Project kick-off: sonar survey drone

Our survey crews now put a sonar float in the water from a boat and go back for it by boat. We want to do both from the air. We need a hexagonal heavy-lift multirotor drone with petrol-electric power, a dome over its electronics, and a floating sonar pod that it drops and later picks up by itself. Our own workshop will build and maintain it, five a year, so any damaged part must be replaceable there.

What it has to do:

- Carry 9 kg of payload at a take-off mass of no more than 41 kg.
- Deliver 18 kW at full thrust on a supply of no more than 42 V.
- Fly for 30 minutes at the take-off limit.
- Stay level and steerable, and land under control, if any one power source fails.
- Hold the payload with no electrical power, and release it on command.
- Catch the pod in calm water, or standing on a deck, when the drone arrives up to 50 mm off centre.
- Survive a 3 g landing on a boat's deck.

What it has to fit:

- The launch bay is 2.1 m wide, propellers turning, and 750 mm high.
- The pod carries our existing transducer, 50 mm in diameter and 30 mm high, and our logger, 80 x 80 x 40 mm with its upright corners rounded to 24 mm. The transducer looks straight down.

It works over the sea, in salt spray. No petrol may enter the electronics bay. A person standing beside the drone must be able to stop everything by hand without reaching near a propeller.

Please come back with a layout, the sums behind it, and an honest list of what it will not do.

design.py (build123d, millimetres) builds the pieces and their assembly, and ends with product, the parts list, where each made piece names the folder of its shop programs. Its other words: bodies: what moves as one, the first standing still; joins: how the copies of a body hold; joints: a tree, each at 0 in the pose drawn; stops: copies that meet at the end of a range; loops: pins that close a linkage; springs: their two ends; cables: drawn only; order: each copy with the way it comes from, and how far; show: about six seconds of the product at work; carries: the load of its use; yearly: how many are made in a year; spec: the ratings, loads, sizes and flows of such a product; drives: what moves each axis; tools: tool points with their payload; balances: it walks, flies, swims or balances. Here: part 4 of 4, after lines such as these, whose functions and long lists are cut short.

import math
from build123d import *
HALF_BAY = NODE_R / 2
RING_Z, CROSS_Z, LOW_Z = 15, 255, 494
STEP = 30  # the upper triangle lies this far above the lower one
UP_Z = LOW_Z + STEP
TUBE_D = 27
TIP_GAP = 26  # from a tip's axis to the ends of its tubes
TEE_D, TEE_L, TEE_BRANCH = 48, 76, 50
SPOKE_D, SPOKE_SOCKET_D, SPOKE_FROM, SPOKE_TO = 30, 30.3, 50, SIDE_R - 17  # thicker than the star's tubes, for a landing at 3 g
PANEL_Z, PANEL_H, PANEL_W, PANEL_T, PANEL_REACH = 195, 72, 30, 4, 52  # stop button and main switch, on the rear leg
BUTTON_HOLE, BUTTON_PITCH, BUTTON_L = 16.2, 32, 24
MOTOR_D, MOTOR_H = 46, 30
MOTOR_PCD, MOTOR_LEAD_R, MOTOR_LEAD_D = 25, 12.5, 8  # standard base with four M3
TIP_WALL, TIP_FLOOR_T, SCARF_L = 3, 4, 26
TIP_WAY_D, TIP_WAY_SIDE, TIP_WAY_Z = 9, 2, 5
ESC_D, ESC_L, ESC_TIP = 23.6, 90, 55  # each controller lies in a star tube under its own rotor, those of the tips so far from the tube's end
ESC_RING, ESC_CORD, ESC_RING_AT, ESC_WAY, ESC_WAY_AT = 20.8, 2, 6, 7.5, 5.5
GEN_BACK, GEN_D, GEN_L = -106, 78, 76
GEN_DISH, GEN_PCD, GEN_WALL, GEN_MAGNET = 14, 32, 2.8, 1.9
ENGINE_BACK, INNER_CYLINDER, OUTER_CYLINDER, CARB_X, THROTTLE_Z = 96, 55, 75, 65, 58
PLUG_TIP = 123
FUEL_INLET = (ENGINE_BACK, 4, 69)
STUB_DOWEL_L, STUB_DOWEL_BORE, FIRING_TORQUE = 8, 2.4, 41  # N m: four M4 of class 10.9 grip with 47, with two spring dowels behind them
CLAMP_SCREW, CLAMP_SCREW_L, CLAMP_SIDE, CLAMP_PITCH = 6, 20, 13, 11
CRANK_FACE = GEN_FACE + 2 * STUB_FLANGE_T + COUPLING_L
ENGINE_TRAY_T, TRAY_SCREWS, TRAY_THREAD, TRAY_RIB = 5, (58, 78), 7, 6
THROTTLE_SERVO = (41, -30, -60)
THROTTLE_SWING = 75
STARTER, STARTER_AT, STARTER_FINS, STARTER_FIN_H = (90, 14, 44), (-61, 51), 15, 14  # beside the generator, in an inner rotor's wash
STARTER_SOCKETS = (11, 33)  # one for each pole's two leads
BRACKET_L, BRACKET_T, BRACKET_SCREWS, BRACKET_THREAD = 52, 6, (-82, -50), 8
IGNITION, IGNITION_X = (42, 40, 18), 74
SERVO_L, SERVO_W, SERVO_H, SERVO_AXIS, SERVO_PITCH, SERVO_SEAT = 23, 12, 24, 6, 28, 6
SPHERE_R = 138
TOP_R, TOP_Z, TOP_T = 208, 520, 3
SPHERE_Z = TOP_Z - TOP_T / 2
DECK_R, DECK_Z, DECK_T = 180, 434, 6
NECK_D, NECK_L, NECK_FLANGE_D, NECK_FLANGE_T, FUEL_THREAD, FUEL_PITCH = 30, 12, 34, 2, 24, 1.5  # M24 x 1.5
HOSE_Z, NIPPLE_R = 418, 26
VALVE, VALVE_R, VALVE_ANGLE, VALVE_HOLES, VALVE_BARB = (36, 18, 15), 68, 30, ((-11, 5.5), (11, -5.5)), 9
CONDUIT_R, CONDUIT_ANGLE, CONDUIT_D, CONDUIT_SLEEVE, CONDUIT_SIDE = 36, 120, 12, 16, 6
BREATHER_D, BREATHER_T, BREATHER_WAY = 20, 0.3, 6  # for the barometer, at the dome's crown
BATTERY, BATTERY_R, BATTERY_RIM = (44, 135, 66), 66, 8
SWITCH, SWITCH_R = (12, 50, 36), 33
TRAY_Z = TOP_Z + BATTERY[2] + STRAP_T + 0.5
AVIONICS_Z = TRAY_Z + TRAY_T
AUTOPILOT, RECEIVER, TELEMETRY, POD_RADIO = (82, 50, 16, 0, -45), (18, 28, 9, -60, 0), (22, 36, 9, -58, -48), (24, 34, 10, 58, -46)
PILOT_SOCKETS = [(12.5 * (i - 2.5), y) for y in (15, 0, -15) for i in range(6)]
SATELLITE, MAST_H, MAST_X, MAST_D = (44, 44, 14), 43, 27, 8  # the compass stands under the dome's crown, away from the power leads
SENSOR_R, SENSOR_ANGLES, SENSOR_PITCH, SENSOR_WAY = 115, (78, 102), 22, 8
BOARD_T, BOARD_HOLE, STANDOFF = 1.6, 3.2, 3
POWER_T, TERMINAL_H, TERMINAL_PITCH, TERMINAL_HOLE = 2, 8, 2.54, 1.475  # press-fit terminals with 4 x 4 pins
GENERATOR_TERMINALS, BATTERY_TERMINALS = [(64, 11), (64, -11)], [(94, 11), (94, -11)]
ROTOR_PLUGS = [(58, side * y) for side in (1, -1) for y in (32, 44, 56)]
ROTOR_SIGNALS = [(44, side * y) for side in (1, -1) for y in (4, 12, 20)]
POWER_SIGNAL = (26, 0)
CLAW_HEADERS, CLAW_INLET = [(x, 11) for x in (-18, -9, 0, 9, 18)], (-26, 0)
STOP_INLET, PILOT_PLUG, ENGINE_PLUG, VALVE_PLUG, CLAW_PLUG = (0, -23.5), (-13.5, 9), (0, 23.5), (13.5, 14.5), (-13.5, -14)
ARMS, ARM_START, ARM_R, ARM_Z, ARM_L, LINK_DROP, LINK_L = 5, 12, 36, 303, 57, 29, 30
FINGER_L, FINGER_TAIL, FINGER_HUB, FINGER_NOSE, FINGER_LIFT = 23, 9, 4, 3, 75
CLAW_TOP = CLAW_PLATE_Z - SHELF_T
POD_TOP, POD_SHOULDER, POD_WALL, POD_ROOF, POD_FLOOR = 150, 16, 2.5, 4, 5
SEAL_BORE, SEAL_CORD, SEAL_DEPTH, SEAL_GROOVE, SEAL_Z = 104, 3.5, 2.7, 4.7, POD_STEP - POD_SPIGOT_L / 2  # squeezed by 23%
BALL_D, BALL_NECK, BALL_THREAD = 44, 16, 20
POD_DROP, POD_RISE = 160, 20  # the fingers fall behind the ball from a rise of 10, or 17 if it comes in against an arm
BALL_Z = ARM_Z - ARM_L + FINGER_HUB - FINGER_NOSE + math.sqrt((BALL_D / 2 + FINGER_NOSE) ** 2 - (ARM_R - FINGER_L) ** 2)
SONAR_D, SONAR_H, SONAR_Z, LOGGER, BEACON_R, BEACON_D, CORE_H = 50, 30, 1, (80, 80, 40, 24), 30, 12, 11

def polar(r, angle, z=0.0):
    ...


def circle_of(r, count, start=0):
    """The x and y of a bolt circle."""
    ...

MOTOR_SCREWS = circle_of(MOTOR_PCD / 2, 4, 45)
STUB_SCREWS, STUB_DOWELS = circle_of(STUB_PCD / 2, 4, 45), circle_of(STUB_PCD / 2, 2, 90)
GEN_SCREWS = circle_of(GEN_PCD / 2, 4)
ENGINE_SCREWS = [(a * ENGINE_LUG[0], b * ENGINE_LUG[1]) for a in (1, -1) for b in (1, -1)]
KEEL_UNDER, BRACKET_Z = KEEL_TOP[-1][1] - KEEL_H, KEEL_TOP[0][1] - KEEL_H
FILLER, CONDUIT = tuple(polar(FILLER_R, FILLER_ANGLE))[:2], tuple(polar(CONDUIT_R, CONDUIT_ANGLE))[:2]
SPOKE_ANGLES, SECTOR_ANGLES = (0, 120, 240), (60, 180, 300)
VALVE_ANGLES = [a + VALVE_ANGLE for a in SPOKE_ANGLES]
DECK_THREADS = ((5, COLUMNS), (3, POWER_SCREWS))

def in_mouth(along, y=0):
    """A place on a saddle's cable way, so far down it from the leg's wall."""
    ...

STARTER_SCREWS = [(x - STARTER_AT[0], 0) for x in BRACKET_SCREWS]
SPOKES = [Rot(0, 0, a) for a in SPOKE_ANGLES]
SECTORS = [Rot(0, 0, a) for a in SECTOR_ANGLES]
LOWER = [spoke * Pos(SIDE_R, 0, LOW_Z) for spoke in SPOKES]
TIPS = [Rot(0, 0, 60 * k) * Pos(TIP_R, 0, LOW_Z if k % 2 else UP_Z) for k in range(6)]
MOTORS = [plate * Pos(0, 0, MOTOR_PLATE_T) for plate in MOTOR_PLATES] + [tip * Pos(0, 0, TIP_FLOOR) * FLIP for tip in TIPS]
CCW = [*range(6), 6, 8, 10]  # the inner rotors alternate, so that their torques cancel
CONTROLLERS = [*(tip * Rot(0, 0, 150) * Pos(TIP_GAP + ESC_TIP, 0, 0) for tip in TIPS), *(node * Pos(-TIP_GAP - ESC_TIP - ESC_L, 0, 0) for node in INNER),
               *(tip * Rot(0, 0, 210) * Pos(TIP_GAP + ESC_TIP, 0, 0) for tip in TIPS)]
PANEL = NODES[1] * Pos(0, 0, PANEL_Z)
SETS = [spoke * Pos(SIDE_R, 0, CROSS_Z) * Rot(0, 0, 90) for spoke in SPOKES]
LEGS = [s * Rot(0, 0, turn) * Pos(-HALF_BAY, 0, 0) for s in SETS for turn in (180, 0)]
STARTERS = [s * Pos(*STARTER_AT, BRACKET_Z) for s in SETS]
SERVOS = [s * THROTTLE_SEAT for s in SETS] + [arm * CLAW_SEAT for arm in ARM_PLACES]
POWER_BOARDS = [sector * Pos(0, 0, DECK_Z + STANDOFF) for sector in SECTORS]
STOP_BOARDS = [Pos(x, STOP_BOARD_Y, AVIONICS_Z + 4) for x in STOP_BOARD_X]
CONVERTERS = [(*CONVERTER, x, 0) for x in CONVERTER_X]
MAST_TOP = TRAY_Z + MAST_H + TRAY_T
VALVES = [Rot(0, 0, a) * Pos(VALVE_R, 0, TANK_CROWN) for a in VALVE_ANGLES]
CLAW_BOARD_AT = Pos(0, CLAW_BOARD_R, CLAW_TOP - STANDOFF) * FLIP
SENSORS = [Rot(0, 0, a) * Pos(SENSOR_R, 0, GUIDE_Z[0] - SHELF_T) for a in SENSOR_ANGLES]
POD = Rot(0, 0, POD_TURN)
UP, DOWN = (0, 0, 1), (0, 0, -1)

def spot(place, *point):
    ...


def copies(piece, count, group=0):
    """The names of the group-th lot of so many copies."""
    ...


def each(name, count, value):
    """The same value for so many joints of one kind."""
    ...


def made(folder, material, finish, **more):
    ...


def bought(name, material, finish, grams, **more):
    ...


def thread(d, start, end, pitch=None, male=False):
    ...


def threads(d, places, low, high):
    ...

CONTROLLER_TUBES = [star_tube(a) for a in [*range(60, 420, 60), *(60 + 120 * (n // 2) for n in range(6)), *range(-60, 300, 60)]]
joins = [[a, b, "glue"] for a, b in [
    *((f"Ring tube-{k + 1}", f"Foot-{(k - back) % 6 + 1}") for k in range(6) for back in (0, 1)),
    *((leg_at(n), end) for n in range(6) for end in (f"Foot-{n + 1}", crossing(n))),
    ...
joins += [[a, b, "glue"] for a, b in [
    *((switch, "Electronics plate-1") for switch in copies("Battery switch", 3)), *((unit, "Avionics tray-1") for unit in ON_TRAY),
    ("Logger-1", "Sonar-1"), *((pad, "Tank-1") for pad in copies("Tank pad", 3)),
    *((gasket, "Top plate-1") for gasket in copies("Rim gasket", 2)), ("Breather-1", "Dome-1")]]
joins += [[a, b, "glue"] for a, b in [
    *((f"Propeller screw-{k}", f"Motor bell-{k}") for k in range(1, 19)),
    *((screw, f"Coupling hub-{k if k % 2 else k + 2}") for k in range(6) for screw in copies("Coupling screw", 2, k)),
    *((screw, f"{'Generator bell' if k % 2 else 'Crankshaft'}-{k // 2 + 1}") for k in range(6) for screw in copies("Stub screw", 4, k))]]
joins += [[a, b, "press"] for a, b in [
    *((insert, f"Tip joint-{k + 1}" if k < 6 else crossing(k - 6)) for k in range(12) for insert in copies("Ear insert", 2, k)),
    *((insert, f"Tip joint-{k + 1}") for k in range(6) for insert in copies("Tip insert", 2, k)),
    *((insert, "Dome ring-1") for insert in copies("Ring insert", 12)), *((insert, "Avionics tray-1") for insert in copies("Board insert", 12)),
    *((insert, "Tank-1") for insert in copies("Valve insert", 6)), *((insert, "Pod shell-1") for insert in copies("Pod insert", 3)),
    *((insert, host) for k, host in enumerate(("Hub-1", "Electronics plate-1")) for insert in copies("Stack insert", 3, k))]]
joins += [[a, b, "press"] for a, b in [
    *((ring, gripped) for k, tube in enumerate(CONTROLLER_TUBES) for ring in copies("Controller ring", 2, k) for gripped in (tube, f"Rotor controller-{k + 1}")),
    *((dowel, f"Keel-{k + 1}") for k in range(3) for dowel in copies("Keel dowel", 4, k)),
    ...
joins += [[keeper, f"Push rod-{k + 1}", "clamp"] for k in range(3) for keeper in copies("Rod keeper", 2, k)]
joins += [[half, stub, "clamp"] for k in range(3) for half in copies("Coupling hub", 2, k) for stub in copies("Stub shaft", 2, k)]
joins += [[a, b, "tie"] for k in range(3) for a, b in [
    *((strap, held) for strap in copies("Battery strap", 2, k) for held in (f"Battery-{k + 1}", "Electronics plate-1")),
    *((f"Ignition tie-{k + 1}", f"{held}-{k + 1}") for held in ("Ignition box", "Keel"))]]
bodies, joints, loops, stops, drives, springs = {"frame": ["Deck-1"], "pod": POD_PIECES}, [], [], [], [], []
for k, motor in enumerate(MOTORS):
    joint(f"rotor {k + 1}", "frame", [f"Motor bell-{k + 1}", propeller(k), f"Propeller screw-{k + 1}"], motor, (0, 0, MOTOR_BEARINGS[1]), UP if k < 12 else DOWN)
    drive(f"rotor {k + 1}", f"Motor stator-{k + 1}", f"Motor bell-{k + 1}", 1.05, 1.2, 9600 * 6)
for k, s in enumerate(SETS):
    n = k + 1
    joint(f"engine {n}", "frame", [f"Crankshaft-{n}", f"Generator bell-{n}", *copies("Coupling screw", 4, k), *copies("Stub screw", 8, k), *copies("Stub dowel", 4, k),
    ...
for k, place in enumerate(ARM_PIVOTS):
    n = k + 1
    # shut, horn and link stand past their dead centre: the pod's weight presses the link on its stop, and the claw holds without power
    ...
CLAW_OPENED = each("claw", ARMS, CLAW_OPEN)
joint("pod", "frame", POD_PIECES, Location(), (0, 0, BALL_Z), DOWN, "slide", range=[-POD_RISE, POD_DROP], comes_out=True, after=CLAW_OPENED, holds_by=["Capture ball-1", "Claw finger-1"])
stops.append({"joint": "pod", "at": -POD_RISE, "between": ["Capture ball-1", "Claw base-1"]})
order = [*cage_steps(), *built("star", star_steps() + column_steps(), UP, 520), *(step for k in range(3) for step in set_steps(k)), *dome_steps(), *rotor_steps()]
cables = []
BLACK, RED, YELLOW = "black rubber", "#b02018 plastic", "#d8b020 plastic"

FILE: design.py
def cable(d, finish, *points, body="frame"):
    """A run through the points, with each corner rounded to three diameters where there is room."""
    points = [Vector(p) for p in points]
    legs = [b - a for a, b in zip(points, points[1:])]
    ways = [leg.normalized() for leg in legs]
    wanted = [0, *(3.2 * d * math.tan(math.radians(a.get_angle(b)) / 2) for a, b in zip(ways, ways[1:])), 0]
    share = [min(1, (leg.length - 0.2) / (a + b + 1e-6)) for leg, a, b in zip(legs, wanted, wanted[1:])]
    run = [(points[0], ways[0])]
    for k in range(1, len(legs)):
        cut = max(wanted[k] * min(share[k - 1], share[k]), 0.05)
        run += [(points[k] - ways[k - 1] * cut, ways[k - 1]), (points[k] + ways[k] * cut, ways[k])]
    run.append((points[-1], ways[-1]))
    cables.append({"d": d, "finish": finish, "through": [[body, [round(v, 2) for v in p], [round(v, 4) for v in way]] for p, way in run]})


def bundle(cores, *points):
    """Cores that run together; each has its diameter, finish, and place beside and above the run."""
    points = [Vector(p) for p in points]
    ways = [(b - a).normalized() for a, b in zip(points, points[1:])]
    levels = [Vector(UP).cross(way) for way in ways]
    side, sides = next(level for level in levels if level.length > 0.3).normalized(), []
    for level in levels:
        side = level.normalized() if level.length > 0.3 else side
        sides.append(side)
    for d, finish, beside, above in cores:
        shifts = [side * beside + way.cross(side) * above for way, side in zip(ways, sides)]
        corners = [(a + b) / (1 + max(a.dot(b) / (a.length * b.length), 0)) for a, b in zip(shifts, shifts[1:])]
        cable(d, finish, *(point + shift for point, shift in zip(points, [shifts[0], *corners, shifts[-1]])))


FEED, SIGNAL = [(3, RED, 1.5, 0), (3, BLACK, -1.5, 0)], [(1.5, YELLOW, 0, 1.7)]
SERVO_LEAD = [(1.2, finish, *place) for finish, place in zip((BLACK, RED, YELLOW), circle_of(0.7, 3))]
PHASES = [(3, finish, *place) for finish, place in zip((BLACK, RED, YELLOW), circle_of(1.75, 3, 90))]
BUS_PITCH = 5.1
# Lanes across a spoke, as y and z: the feeds of the three rings toward either end, the generator's leads, the engine's cable
FEED_LANES, BUS_LANE, ENGINE_LANE = {1: [(3.9, 5.4), (3.9, 1), (3.9, -3.4)], -1: [(-2.2, 7), (-2.2, -7.8), (3.9, -7.8)]}, -6, (9.4, -1.2)
LOOP_LANES = [(0, 5.5), (5.5, 0), (0, -5.5)]  # between the generator's leads
UNDER_HUB, UNDER_TRAY, OVER_TRAY, UNDER_CLAW = DECK_Z + 33, TRAY_Z - 14, AVIONICS_Z + 28, CLAW_TOP - 24
pilot_sockets = iter((AUTOPILOT[3] + x, AUTOPILOT[4] + y, AVIONICS_Z + AUTOPILOT[2] - 1) for x, y in PILOT_SOCKETS)


def rising(start, z):
    """Up or down from a point to the height z."""
    return [start, (*start[:2], z)]


def from_board(place, thickness, point, z):
    return rising(spot(place, *point, thickness), z)


def from_pilot():
    return rising(next(pilot_sockets), OVER_TRAY)


def top_of(unit, y=0):
    return (unit[3], unit[4] + y, AVIONICS_Z + unit[2])


def down_middle(angle, z, r=14):
    """From over the avionics tray down its middle."""
    return [polar(r, angle, OVER_TRAY), polar(r, angle, z)]


def out_of_saddle(k, y=0):
    """Down leg k and out of its saddle's mouth."""
    return [spot(LEGS[k], *in_mouth(along, y)) for along in (-19, 44)]

def generator_way(k, lane=0):
    """From the hub along spoke k, its lower tube and the generator's leg."""
    return [spot(SPOKES[k], 12, BUS_LANE + lane, LOW_Z), spot(LOWER[k], lane + 2, BUS_LANE + lane, 0), spot(LOWER[k], lane, -HALF_BAY, 3), *out_of_saddle(2 * k + 1, -lane)]


for k, controller in enumerate(CONTROLLERS):
    ring, n = k // 6, (k - (k >= 12)) % 6
    side, end = (n + 1) // 2 % 3, -1 if n % 2 else 1
    (y, z), x = FEED_LANES[end][ring], (3, -3, 3)[ring]
    system, outlet = 2 - ring if k % 2 else ring, ROTOR_PLUGS[k % 6]
    run = [spot(SECTORS[system], 24, 0.3 * outlet[1], UNDER_HUB), spot(SPOKES[side], 6, y, LOW_Z + z), spot(LOWER[side], x, y, z)]
    if CONTROLLER_TUBES[k].startswith("Upper"):
        run += [spot(LOWER[side], x / 2, end * HALF_BAY, 0), spot(LOWER[side], x / 2, end * HALF_BAY, STEP + 2)]
    lead = spot(MOTORS[k], MOTOR_LEAD_R, 0, 0)
    if ring == 1:
        bundle(PHASES, spot(controller, ESC_L, 0, ESC_WAY_AT), (*lead[:2], UP_Z + 3), lead)
    else:
        hand = 1 - ring
        lane = polar(TIP_WAY_SIDE, 60 * hand, TIP_WAY_Z)
        bundle(PHASES, spot(controller, 0, 0, ESC_WAY_AT), *(spot(TIPS[k % 6], *(lane + polar(s, 180 - 30 * hand))) for s in (TIP_GAP + SCARF_L + 4, 10)),
               (*lead[:2], TIPS[k % 6].position.Z + 8), lead)
        if CONTROLLER_TUBES[k].startswith("Upper"):
            run += [spot(CONTROLLERS[6 + n], x, 0, -ESC_WAY_AT) for x in (ESC_L + 15, -15)]
    for cores, plug in ((FEED, outlet), (SIGNAL, ROTOR_SIGNALS[k % 6])):
        bundle(cores, *from_board(POWER_BOARDS[system], POWER_T, plug, UNDER_HUB), *run, spot(controller, ESC_L + 25, 0, 0), spot(controller, ESC_L - 3, 0, 0))
for k, (sector, board, stop_board, converter) in enumerate(zip(SECTORS, POWER_BOARDS, STOP_BOARDS, CONVERTERS)):
    g, angle = (k - 1) % 3, SECTOR_ANGLES[k]  # a system's generator set lies opposite its board
    s, starter = SETS[g], STARTERS[g]
    for pole, finish in enumerate((RED, BLACK)):
        (x, y), battery, socket_z = GENERATOR_TERMINALS[pole], BATTERY_TERMINALS[pole], STARTER_SOCKETS[pole]
        bundle([(5, BLACK, 0, side * BUS_PITCH / 2) for side in (1, -1)], *from_board(board, POWER_T + TERMINAL_H, (x, y), UNDER_HUB), spot(sector, 26, y, UNDER_HUB),
               *generator_way(g, (pole - 0.5) * BUS_PITCH), *(spot(starter, x - STARTER[0] / 2, 0, socket_z) for x in (-24, 3)))
        y = math.copysign(3.3, battery[1])
        cable(6.5, finish, *(spot(sector, r, along, TOP_Z + 20 + y) for r, along in ((BATTERY_R - BATTERY[0] / 2, 64), (SWITCH_R, 44), (SWITCH_R, SWITCH[1] / 2))))
        cable(6.5, finish, spot(sector, SWITCH_R - SWITCH[0] / 2, y, TOP_Z + 22), spot(sector, 7, y, TOP_Z + 22), spot(sector, 7, y, UNDER_HUB), spot(sector, 66, y, UNDER_HUB),
              *from_board(board, POWER_T + TERMINAL_H, battery, UNDER_HUB)[::-1])
    for phase in range(3):
        x, z = STARTER_AT[0] + 14 * phase - 7, 5.2 * (phase - 1) + 4
        cable(5, BLACK, spot(s, GEN_BACK + 3.5, 27.5, z), spot(s, GEN_BACK + 3.5, STARTER_AT[1], z), spot(s, x, STARTER_AT[1], z + 6), spot(s, x, STARTER_AT[1], BRACKET_Z + STARTER[2]))
    cable(5, BLACK, polar(NIPPLE_R - 6, VALVE_ANGLES[g], HOSE_Z), polar(VALVE_R - VALVE[0] / 2, VALVE_ANGLES[g], HOSE_Z))
    beside, below_spoke = TUBE_D / 2 + 2.7, SPOKE_D / 2 + 2.7
    cable(5, BLACK, *(polar(r, VALVE_ANGLES[g], HOSE_Z) for r in (VALVE_R + VALVE[0] / 2, 112)), spot(SPOKES[g], 135, 20, HOSE_Z), spot(SPOKES[g], 170, 0, HOSE_Z),
          spot(SPOKES[g], 200, 0, LOW_Z - below_spoke), *(spot(LOWER[g], *point) for point in (
              (-TEE_BRANCH - 22, 0, -below_spoke), (-TEE_BRANCH, 0, -TEE_D / 2 - 3.5), (0, TEE_L / 2, -TEE_D / 2 - 3.5), (0, TEE_L / 2 + 22, -beside),
              (0, HALF_BAY - 70, -beside), (0, HALF_BAY - 50, -20), (0, HALF_BAY - beside, -22))),
          spot(s, HALF_BAY - beside, 0, beside), spot(s, ENGINE_BACK + 30, 0, beside), spot(s, ENGINE_BACK + 30, *FUEL_INLET[1:]), spot(s, FUEL_INLET[0] - 8, *FUEL_INLET[1:]))
    box, (y, z) = KEEL_UNDER - ENGINE_TRAY_T - IGNITION[2] / 2, ENGINE_LANE
    cable(4.5, BLACK, *from_board(stop_board, BOARD_T, ENGINE_PLUG, OVER_TRAY), *down_middle(SPOKE_ANGLES[g] + 35, LOW_Z + z), spot(SPOKES[g], 36, y, LOW_Z + z), spot(LOWER[g], 3, y, z),
          spot(LOWER[g], 0, HALF_BAY, 2), *out_of_saddle(2 * g), spot(s, 125, 10, box), spot(s, IGNITION_X + IGNITION[0] / 2, 10, box))
    cable(3, BLACK, *(spot(s, x, 8, box) for x in (IGNITION_X - IGNITION[0] / 2, 25)), *(spot(starter, STARTER[0] / 2 + x, 0, 8) for x in (16, 0)))
    bundle(SERVO_LEAD, spot(s, 82, -IGNITION[1] / 2, box - 6), spot(s, 82, THROTTLE_SERVO[1], box - 6), spot(s, THROTTLE_SERVO[0] + SERVO_H, THROTTLE_SERVO[1], box - 6))
    cable(2, BLACK, spot(s, IGNITION_X - IGNITION[0] / 2, 15, box), spot(s, 30, 15, box), spot(s, 30, 15, -8))  # Hall sensor
    for x, hand in ((INNER_CYLINDER + 6, 1), (OUTER_CYLINDER + 10, -1)):  # plug leads
        plug = INNER_CYLINDER if hand > 0 else OUTER_CYLINDER
        cable(3, BLACK, spot(s, x, hand * IGNITION[1] / 2, box), spot(s, x, hand * 50, box), spot(s, plug, hand * (PLUG_TIP - 3), -30), spot(s, plug, hand * (PLUG_TIP - 3), -2))
    sweep_to, z = (VALVE_ANGLES[g] - CONDUIT_ANGLE + 180) % 360 - 180, HOSE_Z + 1.4 * (k - 1)
    cable(2, BLACK, *from_board(stop_board, BOARD_T, VALVE_PLUG, OVER_TRAY), *down_middle(CONDUIT_ANGLE + 9 * (k - 1), LOW_Z), *rising((*CONDUIT, UNDER_HUB - 10), z), polar(CONDUIT_R + 14, CONDUIT_ANGLE, z),
          *(polar(CONDUIT_R + 9, CONDUIT_ANGLE + math.copysign(a, sweep_to), HOSE_Z + 6) for a in range(20, int(abs(sweep_to)) - 14, 25)), spot(VALVES[g], 4 - VALVE[0] / 2, -math.copysign(VALVE[1] / 2, sweep_to), 12))
    cable(3.5, BLACK, *from_pilot(), *down_middle(angle - 60, UNDER_HUB - 4), *from_board(board, POWER_T, POWER_SIGNAL, UNDER_HUB - 4)[::-1])
    cable(3, BLACK, *from_pilot(), (4 * k - 8, 12, OVER_TRAY), *from_board(stop_board, BOARD_T, PILOT_PLUG, OVER_TRAY)[::-1])
    cable(4, RED, *rising(top_of(converter, 12), OVER_TRAY), *from_board(stop_board, BOARD_T, STOP_INLET, OVER_TRAY)[::-1])
    tails = [rising(spot(sector, SWITCH_R, y, TOP_Z + SWITCH[2]), UNDER_TRAY) for y in (12, 0, -12)]
    cable(3, RED, *tails[0], *down_middle(angle + 18, UNDER_TRAY)[::-1], (MAST_X - 4, -16, OVER_TRAY), *rising(top_of(converter, -12), OVER_TRAY)[::-1])
    cable(2, BLACK, *tails[1], *down_middle(angle, UNDER_TRAY)[::-1], *from_pilot()[::-1])
    tail = PANEL_REACH - BUTTON_L
    bundle([(2.5, BLACK, *LOOP_LANES[k])], *tails[2], polar(10, angle - 18, UNDER_TRAY), polar(10, angle - 18, UP_Z), spot(SPOKES[1], -6, BUS_LANE, LOW_Z), *generator_way(1)[1:],
           spot(LEGS[3], 48, -25, -42), *(spot(PANEL, tail + 2, y, BUTTON_PITCH / 2) for y in (26, 4.5)))
    y = 3 * (k - 1)
    cable(1.5, YELLOW, *(spot(PANEL, x, y, side * BUTTON_PITCH / 2) for x, side in ((tail, 1), (tail - 8, 1), (tail - 8, -1), (tail, -1))))
for unit in (RECEIVER, TELEMETRY, POD_RADIO):
    cable(2, BLACK, *from_pilot(), *rising(top_of(unit), OVER_TRAY)[::-1])
cable(2, BLACK, *rising(next(pilot_sockets), OVER_TRAY), (0, -SATELLITE[1] / 2 - 10, MAST_TOP + 4), (0, -SATELLITE[1] / 2, MAST_TOP + 4))
claw_inlet = spot(CLAW_BOARD_AT, *CLAW_INLET, BOARD_T)
DOWN_CONDUIT = [*((3, BLACK, from_pilot(), spot(sensor, 0, 0, 0)) for sensor in SENSORS), (2, BLACK, from_pilot(), claw_inlet),
                *((3, RED, from_board(stop_board, BOARD_T, CLAW_PLUG, OVER_TRAY), claw_inlet) for stop_board in STOP_BOARDS[:2])]
for k, ((d, finish, start, end), (dx, dy)) in enumerate(zip(DOWN_CONDUIT, circle_of(3.4, len(DOWN_CONDUIT)))):
    x, y = CONDUIT[0] + dx, CONDUIT[1] + dy
    cable(d, finish, *start, *down_middle(CONDUIT_ANGLE - 60 + 12 * k, LOW_Z), (x, y, UNDER_HUB - 10), (x, y, UNDER_CLAW), polar(96 + dx, CONDUIT_ANGLE, UNDER_CLAW), (*end[:2], UNDER_CLAW), end)
for k, servo in enumerate(SERVOS[3:]):
    angle = ARM_START + 360 * k / ARMS + 24
    sweep_to = (90 - angle + 180) % 360 - 180
    header = spot(CLAW_BOARD_AT, *CLAW_HEADERS[(3, 1, 0, 2, 4)[k]], BOARD_T)
    arc = [polar(98 + k, angle + math.copysign(a, sweep_to), UNDER_CLAW + 2) for a in range(0, int(abs(sweep_to)) - 14, 24)]
    bundle(SERVO_LEAD, spot(servo, 12, 0, -SERVO_H), spot(servo, 12, 0, -SERVO_H - 10), *arc, (*header[:2], UNDER_CLAW + 2), header)
for y, finish in ((0.65, RED), (-0.65, BLACK)):  # to the beacon, with the slack that lets the nose come off, and to the sonar
    top, under = SONAR_Z + SONAR_H + LOGGER[2], SONAR_Z + SONAR_H
    cable(1.2, finish, *(spot(POD, x, y, z) for x, z in ((BEACON_R - 3, POD_TOP - POD_ROOF), (BEACON_R - 3, top + 55), (-BEACON_R, top + 45), (-BEACON_R, top + 25), (0, top + 15), (0, top))), body="pod")
    cable(1.2, finish, *(spot(POD, x, y, z) for x, z in ((SONAR_D / 2 + 8, under), (SONAR_D / 2 + 8, under - 8), (SONAR_D / 2 - 1, under - 8))), body="pod")

MOTOR = "brushless outrunner motor 4018, 12 slots, 14 poles, 42 V 1.1 kW, 1.4 kW for 10 s"
GENERATOR = "brushless outrunner motor-generator 6836, 42 V 5.6 kW"
ENGINE = "opposed twin two-stroke petrol engine 61 cc, 5.6 kW, with carburettor"
CONTROLLER = "sensorless speed controller 50 V 40 A for 24 mm tube, in an aluminium case with two O-rings"
SERVO = "servo 23 x 12 x 24, 6 V, 0.6 N m, with horn"
WHITE, OLIVE, WOVEN, DARK, CASE = "#d6d6e0 plastic", "#4a5a40 paint", "#55534f plastic", "#403d3b plastic", "#202022 plastic"
ALUMINIUM, BLACKENED, SATIN = "aluminium 6061-T6", "blackened steel", "#1c1c1c paint"
TUBE = "phenolic laminate"

SCENES = [(1, each("throttle servo", 3, -THROTTLE_SWING / 2)), (1, each("throttle servo", 3, THROTTLE_SWING / 2)),
          (0.5, {**CLAW_OPENED, **each("throttle servo", 3, 0)}), (1, {"pod": POD_DROP}), (0.5, each("claw", ARMS, 0)), (1, {"pod": BALL_D}),
          (0.25, {"pod": BALL_D / 2, **each("finger", ARMS, FINGER_LIFT - 10)}), (0.25, {"pod": -POD_RISE}), (0.25, each("finger", ARMS, 0)), (0.25, {"pod": 0})]
show, turn = [], 0
for seconds, move in SCENES:
    turn += 720 * seconds
    show.append({"move": {**{f"rotor {k + 1}": turn if k in CCW else -turn for k in range(18)}, **each("engine", 3, turn), **move}, "seconds": seconds, "steady": True})


product = {
    "name": "Eighteen-rotor hybrid heavy-lift drone",
    "yearly": 5,
    "pieces": {
        "Lower tube": made("lower_tube", TUBE, WOVEN), "Upper tube": made("upper_tube", TUBE, WOVEN), "Spoke": made("spoke", TUBE, WOVEN),
        "Leg": made("leg", TUBE, DARK), "Ring tube": made("ring_tube", TUBE, DARK),
        "Engine tube": made("engine_tube", TUBE, DARK), "Generator tube": made("generator_tube", TUBE, DARK),
        "Tip joint": made("tip_joint", "PA12", WHITE), "Crossing left": made("crossing_left", "PA12", WHITE), "Crossing right": made("crossing_right", "PA12", WHITE),
        "Tee": made("tee", "PA12", WHITE), "Foot": made("foot", "PA12", WHITE), "Saddle": made("saddle", "PA12", DARK), "Switch panel": made("switch_panel", "PA12", DARK),
        "Motor plate": made("motor_plate", ALUMINIUM, "#d6d6e0 paint"),
        "Keel": made("keel", ALUMINIUM, "aluminium"), "Controller bracket": made("controller_bracket", ALUMINIUM, "aluminium"),
        "Engine plate": made("engine_plate", ALUMINIUM, OLIVE), "Generator plate": made("generator_plate", ALUMINIUM, "aluminium"),
        "Ferrule": made("ferrule", ALUMINIUM, "aluminium"), "Stub shaft": made("stub_shaft", "steel C45", OLIVE), "Coupling hub": made("coupling_hub", "aluminium 7075-T6", OLIVE),
        "Engine tray": made("engine_tray", "PA12", CASE), "Push rod": made("push_rod", "stainless steel 304", "stainless steel"),
        "Dome": made("dome", "acrylic", "#1c16b8 plastic"), "Bowl": made("bowl", "acrylic", "#1c16b8 plastic"), "Dome ring": made("dome_ring", "PA12", CASE),
        "Top plate": made("top_plate", "acrylic", "clear"), "Claw plate": made("claw_plate", "acrylic", "clear"), "Guide plate": made("guide_plate", "acrylic", "clear"),
        "Deck": made("deck", ALUMINIUM, "#77766f paint", threads=[t for size, places in DECK_THREADS for t in threads(size, places, 0, DECK_T)]), "Post": made("post", ALUMINIUM, SATIN),
        "Short spacer": made("short_spacer", ALUMINIUM, SATIN), "Sump spacer": made("sump_spacer", ALUMINIUM, SATIN), "Long spacer": made("long_spacer", ALUMINIUM, SATIN),
        "Tank": made("tank", "PA12", "#48362c paint"), "Tank neck": made("tank_neck", ALUMINIUM, "aluminium"), "Funnel": made("funnel", "PA12", "#b8b2aa plastic"),
        "Hub": made("hub", "PA12", WHITE), "Electronics plate": made("electronics_plate", "PA12", WHITE), "Avionics tray": made("avionics_tray", "PA12", WHITE),
        "Power board": made("power_board", "FR4", "green"), "Stop board": made("stop_board", "FR4", "green"), "Claw board": made("claw_board", "FR4", "green"),
        "Claw base": made("claw_base", "PA12", WHITE), "Claw arm": made("claw_arm", "PA12", WHITE), "Claw finger": made("claw_finger", "PA12", WHITE), "Claw link": made("claw_link", "PA12", WHITE),
        "Pod shell": made("pod_shell", "PA12", "#b8b2aa plastic"), "Pod nose": made("pod_nose", "PA12", "#c4bab2 plastic"), "Capture ball": made("capture_ball", "acetal (POM)", WHITE),

        "Motor stator": bought(MOTOR, "aluminium", "#d6d6e0 paint", 80, threads=threads(3, MOTOR_SCREWS, 0, 5)),
        "Motor winding": bought(MOTOR, "copper", "copper", 46), "Motor bearing": bought(MOTOR, "steel", "steel", 2),
        "Motor bell": bought(MOTOR, "steel", "#d6d6e0 paint", 76, threads=threads(6, [(0, 0)], MOTOR_H, MOTOR_H - 7)),
        "Propeller CCW": bought("carbon propeller 15 x 5.5 inch, anticlockwise", "carbon fibre", "#292a28 plastic", 36),
        "Propeller CW": bought("carbon propeller 15 x 5.5 inch, clockwise", "carbon fibre", "#292a28 plastic", 36),
        "Rotor controller": bought(CONTROLLER, "aluminium", "aluminium", 55), "Controller ring": bought(CONTROLLER, "rubber FKM", BLACK, 0.4),
        "Crankcase": bought(ENGINE, "aluminium", OLIVE, 280, threads=[thread(5, (ENGINE_BACK, y, z), (ENGINE_BACK - 10, y, z)) for y, z in ENGINE_SCREWS]),
        "Cylinder": bought(ENGINE, "aluminium", "#39452f paint", 220), "Spark plug": bought(ENGINE, "steel", "#8d8878 paint", 15),
        "Crank bearing": bought(ENGINE, "steel", "steel", 21), "Connecting rod": bought(ENGINE, "steel", "steel", 35), "Piston": bought(ENGINE, "aluminium", "aluminium", 55),
        "Crankshaft": bought(ENGINE, "steel", OLIVE, 360, threads=[thread(4, (CRANK_FACE, y, z), (CRANK_FACE + 6.5, y, z)) for y, z in STUB_SCREWS]),
        "Carburettor": bought(ENGINE, "aluminium", "#626b68 paint", 110), "Throttle": bought(ENGINE, "brass", "#626b68 paint", 10),
        "Generator stator": bought(GENERATOR, "steel", "#d6d6e0 paint", 620, threads=threads(4, GEN_SCREWS, 0, 7)),
        "Generator winding": bought(GENERATOR, "copper", "#4a2c1c paint", 330), "Generator bearing": bought(GENERATOR, "steel", "steel", 19),
        "Generator bell": bought(GENERATOR, "steel", "#d6d6e0 paint", 520, threads=threads(4, STUB_SCREWS, GEN_L - GEN_DISH, GEN_L - GEN_DISH - 6.4)),
        "Rod keeper": bought("push-on retaining clip for 2 mm rod", "stainless spring steel 301", "stainless steel", 0.1), "Key": bought("parallel key DIN 6885 A 5 x 5 x 16", "steel", "steel", 3),
        "Rubber bush": bought("NBR bush 19 x 24 x 30", "rubber NBR", BLACK, 6), "Ignition box": bought("twin capacitor-discharge ignition module 6 V 1 A", "plastic", CASE, 140),
        "Servo case": bought(SERVO, "plastic", CASE, 18), "Servo horn": bought(SERVO, "aluminium", "aluminium", 2),
        "Battery": bought("lithium-polymer battery 37 V 3.3 Ah 60 C, with protection and thermistor", "plastic", "#26303c plastic", 850),
        "Battery strap": bought("hook-and-loop strap 16 x 300", "webbing", CASE, 5, flexible=True), "Ignition tie": bought("cable tie 4.8 x 200", "PA6", CASE, 1, flexible=True),
        "Tank pad": bought("self-adhesive closed-cell NBR foam pad 20 x 3", "foam", CASE, 0.2), "Plate sleeve": bought("stainless spacer 5.3 x 8 x 10", "stainless steel 303", "stainless steel", 2.2),
        "Fuel valve": bought("petrol solenoid valve 6 V 1.5 W, normally shut, with check valve and FKM seals", "brass", CASE, 45),
        "Battery switch": bought("solid-state anti-spark battery switch 60 V 200 A, with fuse, current sensor, enable loop and a switched, fused 3 A auxiliary output", "aluminium", CASE, 55),
        "Starter controller": bought("starter-generator controller 60 V 150 A, with active rectifier and voltage and charge-current regulation, potted", "aluminium", CASE, 260,
                                     threads=threads(4, STARTER_SCREWS, 0, BRACKET_THREAD)),
        "Autopilot": bought("autopilot 6 V 3 W, with three supply inputs, damped inertial unit and barometer", "plastic", CASE, 60),
        "Converter": bought("step-down converter, 60 V to 6 V 10 A", "aluminium", "aluminium", 24),
        "Pilot receiver": bought("radio-control receiver 2.4 GHz, 5 V", "plastic", CASE, 10), "Telemetry radio": bought("telemetry radio 915 MHz, 5 V", "plastic", CASE, 18),
        "Pod radio": bought("WiFi and long-range radio module, 5 V", "plastic", CASE, 16), "Satellite receiver": bought("satellite receiver with compass, 5 V", "plastic", CASE, 32),
        "Infrared camera": bought("infrared beacon camera, 5 V, 15 m, IP67", "plastic", CASE, 27, threads=threads(3, [(0, y * SENSOR_PITCH / 2) for y in (1, -1)], 0, -8)),
        "Rangefinder": bought("laser rangefinder, 5 V, 40 m, IP67", "plastic", CASE, 22, threads=threads(3, [(0, y * SENSOR_PITCH / 2) for y in (1, -1)], 0, -8)),
        "Stop button": bought("emergency stop button 16 mm, three poles, 60 V 1 A, IP67", "plastic", RED, 14, threads=[thread(16, (0, 0, 0), (0, 0, -12), 1, True)]),
        "Main switch": bought("latching push switch 16 mm, three poles, 60 V 1 A, IP67", "stainless steel", "steel", 12, threads=[thread(16, (0, 0, 0), (0, 0, -12), 1, True)]),
        "Stub dowel": bought("spring pin ISO 8752 4 x 8, stainless", "stainless spring steel 301", "stainless steel", 0.5),
        "Link pin": bought("spring pin ISO 8752 2 x 6, stainless", "stainless spring steel 301", "stainless steel", 0.1),
        "Arm pin": bought("hinge pin 3 x 14, knurled at one end, stainless", "stainless steel 303", "stainless steel", 0.8),
        "Finger pin": bought("grooved pin with round head ISO 8746 3 x 16, stainless", "stainless steel 303", "stainless steel", 1.1),
        "Finger spring": bought("torsion spring 0.3 x 3.8, five coils, stainless", "stainless spring steel 301", "stainless steel", 0.06, flexible=True),
        "Button nut": bought("panel nut M16 x 1", "brass", "chrome", 3, threads=[thread(16, (0, 0, 0), (0, 0, 4), 1)]),
        "Filler cap": bought("fuel filler plug M24 x 1.5, with roll-over vent valve and FKM seal", "aluminium", "aluminium", 24, threads=[thread(FUEL_THREAD, (0, 0, 0), (0, 0, -8), FUEL_PITCH, True)]),
        "Fuel pickup": bought("three-way tank bung M24 x 1.5, with swivel head, FKM seal and felt filter", "aluminium", "aluminium", 42, threads=[thread(FUEL_THREAD, (0, 0, 0), (0, 0, -9), FUEL_PITCH, True)]),
        "Standoff": bought("nylon spacer 3.2 x 6 x 3", "PA6", WHITE, 0.1),
        "Weep plug": bought("NBR plug with head for a 5 mm hole, cut flat along one side", "rubber NBR", BLACK, 0.3),
        "Rim gasket": bought("self-adhesive closed-cell NBR foam strip 2.5 x 2, 860 long", "foam", CASE, 1),
        "Breather": bought("self-adhesive splash-proof membrane vent 20 mm", "plastic", CASE, 0.1),
        "Pod core": bought("marine epoxy casting resin, filled with steel shot", "resin", "#605848 plastic", 350), "Sonar": bought("sonar transducer 28 kHz, 50 mm", "plastic", CASE, 180),
        "Logger": bought("sonar logger with battery, switch, charging socket and radio, 12 V", "plastic", CASE, 380), "Beacon": bought("infrared beacon lamp 12 V, 12 mm", "plastic", "clear", 3),

        **{name: {"bought": "INSERT M3x4"} for name in ("Ring insert", "Board insert", "Valve insert")},
        **{name: {"bought": "INSERT M4x6"} for name in ("Ear insert", "Tip insert", "Stack insert", "Pod insert")},
        "Pod seal": {"bought": f"ORING {SEAL_BORE}x{SEAL_CORD}"}, "Stub screw": {"bought": "ISO10642 M4x10", "finish": "zinc steel"},  # class 10.9
        "Keel screw": {"bought": "ISO4762 M6x16", "finish": "zinc steel"}, "Keel washer": {"bought": "ISO7089 M6", "finish": "zinc steel"},  # class 10.9 at 14 N m, on 300 HV
        "Coupling screw": {"bought": f"ISO4762 M{CLAMP_SCREW}x{CLAMP_SCREW_L}", "finish": "zinc steel"},  # class 10.9 with thread lock, tightened crosswise to 14 N m
        **{name: {"bought": size, "finish": "stainless steel"} for size, names in {
            "ISO10642 M3x8": ("Motor screw",), "ISO10642 M3x10": ("Tray screw",), "ISO10642 M4x10": ("Generator screw", "Plate screw"),
            "ISO10642 M5x12": ("Engine screw",), "ISO10642 M5x25": ("Hub screw",),
            "ISO7380 M3x6": ("Stop board screw",), "ISO7380 M3x8": ("Ring screw",), "ISO7380 M3x10": ("Power board screw",), "ISO7380 M3x12": ("Claw board screw", "Funnel screw"),
            "ISO7380 M3x16": ("Sensor screw",), "ISO7380 M3x20": ("Valve screw",), "ISO7380 M4x8": ("Avionics screw", "Ear screw", "Ferrule screw"),
            "ISO7380 M4x12": ("Bracket screw",), "ISO7380 M4x16": ("Pod screw",), "ISO7380 M4x25": ("Claw screw",),
            "ISO7380 M6x16": ("Propeller screw",), "ISO4762 M8x25": ("Ball screw",), "TAPPING 2.2x6.5": ("Servo screw",),
            "ISO10511 M4": ("Claw nut",), "ISO7040 M5": ("Hub nut", "Column nut"), "ISO7089 M5": ("Column washer",), "ROD M5x300": ("Column rod",),
            "ISO2338 4x12": ("Keel dowel",), "ISO2338 3x4": ("Lock dowel",)}.items() for name in names},
        **{name: {"bought": size, "finish": BLACKENED} for name, size in (("Post screw", "ISO7380 M5x12"), ("Dome screw", "ISO7380 M3x6"), ("Tip screw", "ISO7380 M4x8"))},
    },
    "bodies": bodies, "joins": joins, "joints": joints, "loops": loops, "stops": stops, "drives": drives, "springs": springs, "cables": cables, "order": order,
    "balances": True,
    "tools": [{"on": "Claw base-1", "at": [0, 0, BALL_Z], "payload_kg": 9}],
    "carries": [{"on": copies("Claw finger", ARMS), "newtons": 90}],
    "show": show,
    "spec": {"grams": 32200, "size": [None, None, SPHERE_Z + SPHERE_R + BREATHER_T], "volts": 42, "watts": 18000,
             "loads": [{"on": "Tip joint-1", "newtons": 90, "way": list(UP)}, {"joint": "engine 1", "newton_metres": FIRING_TORQUE}]},
}
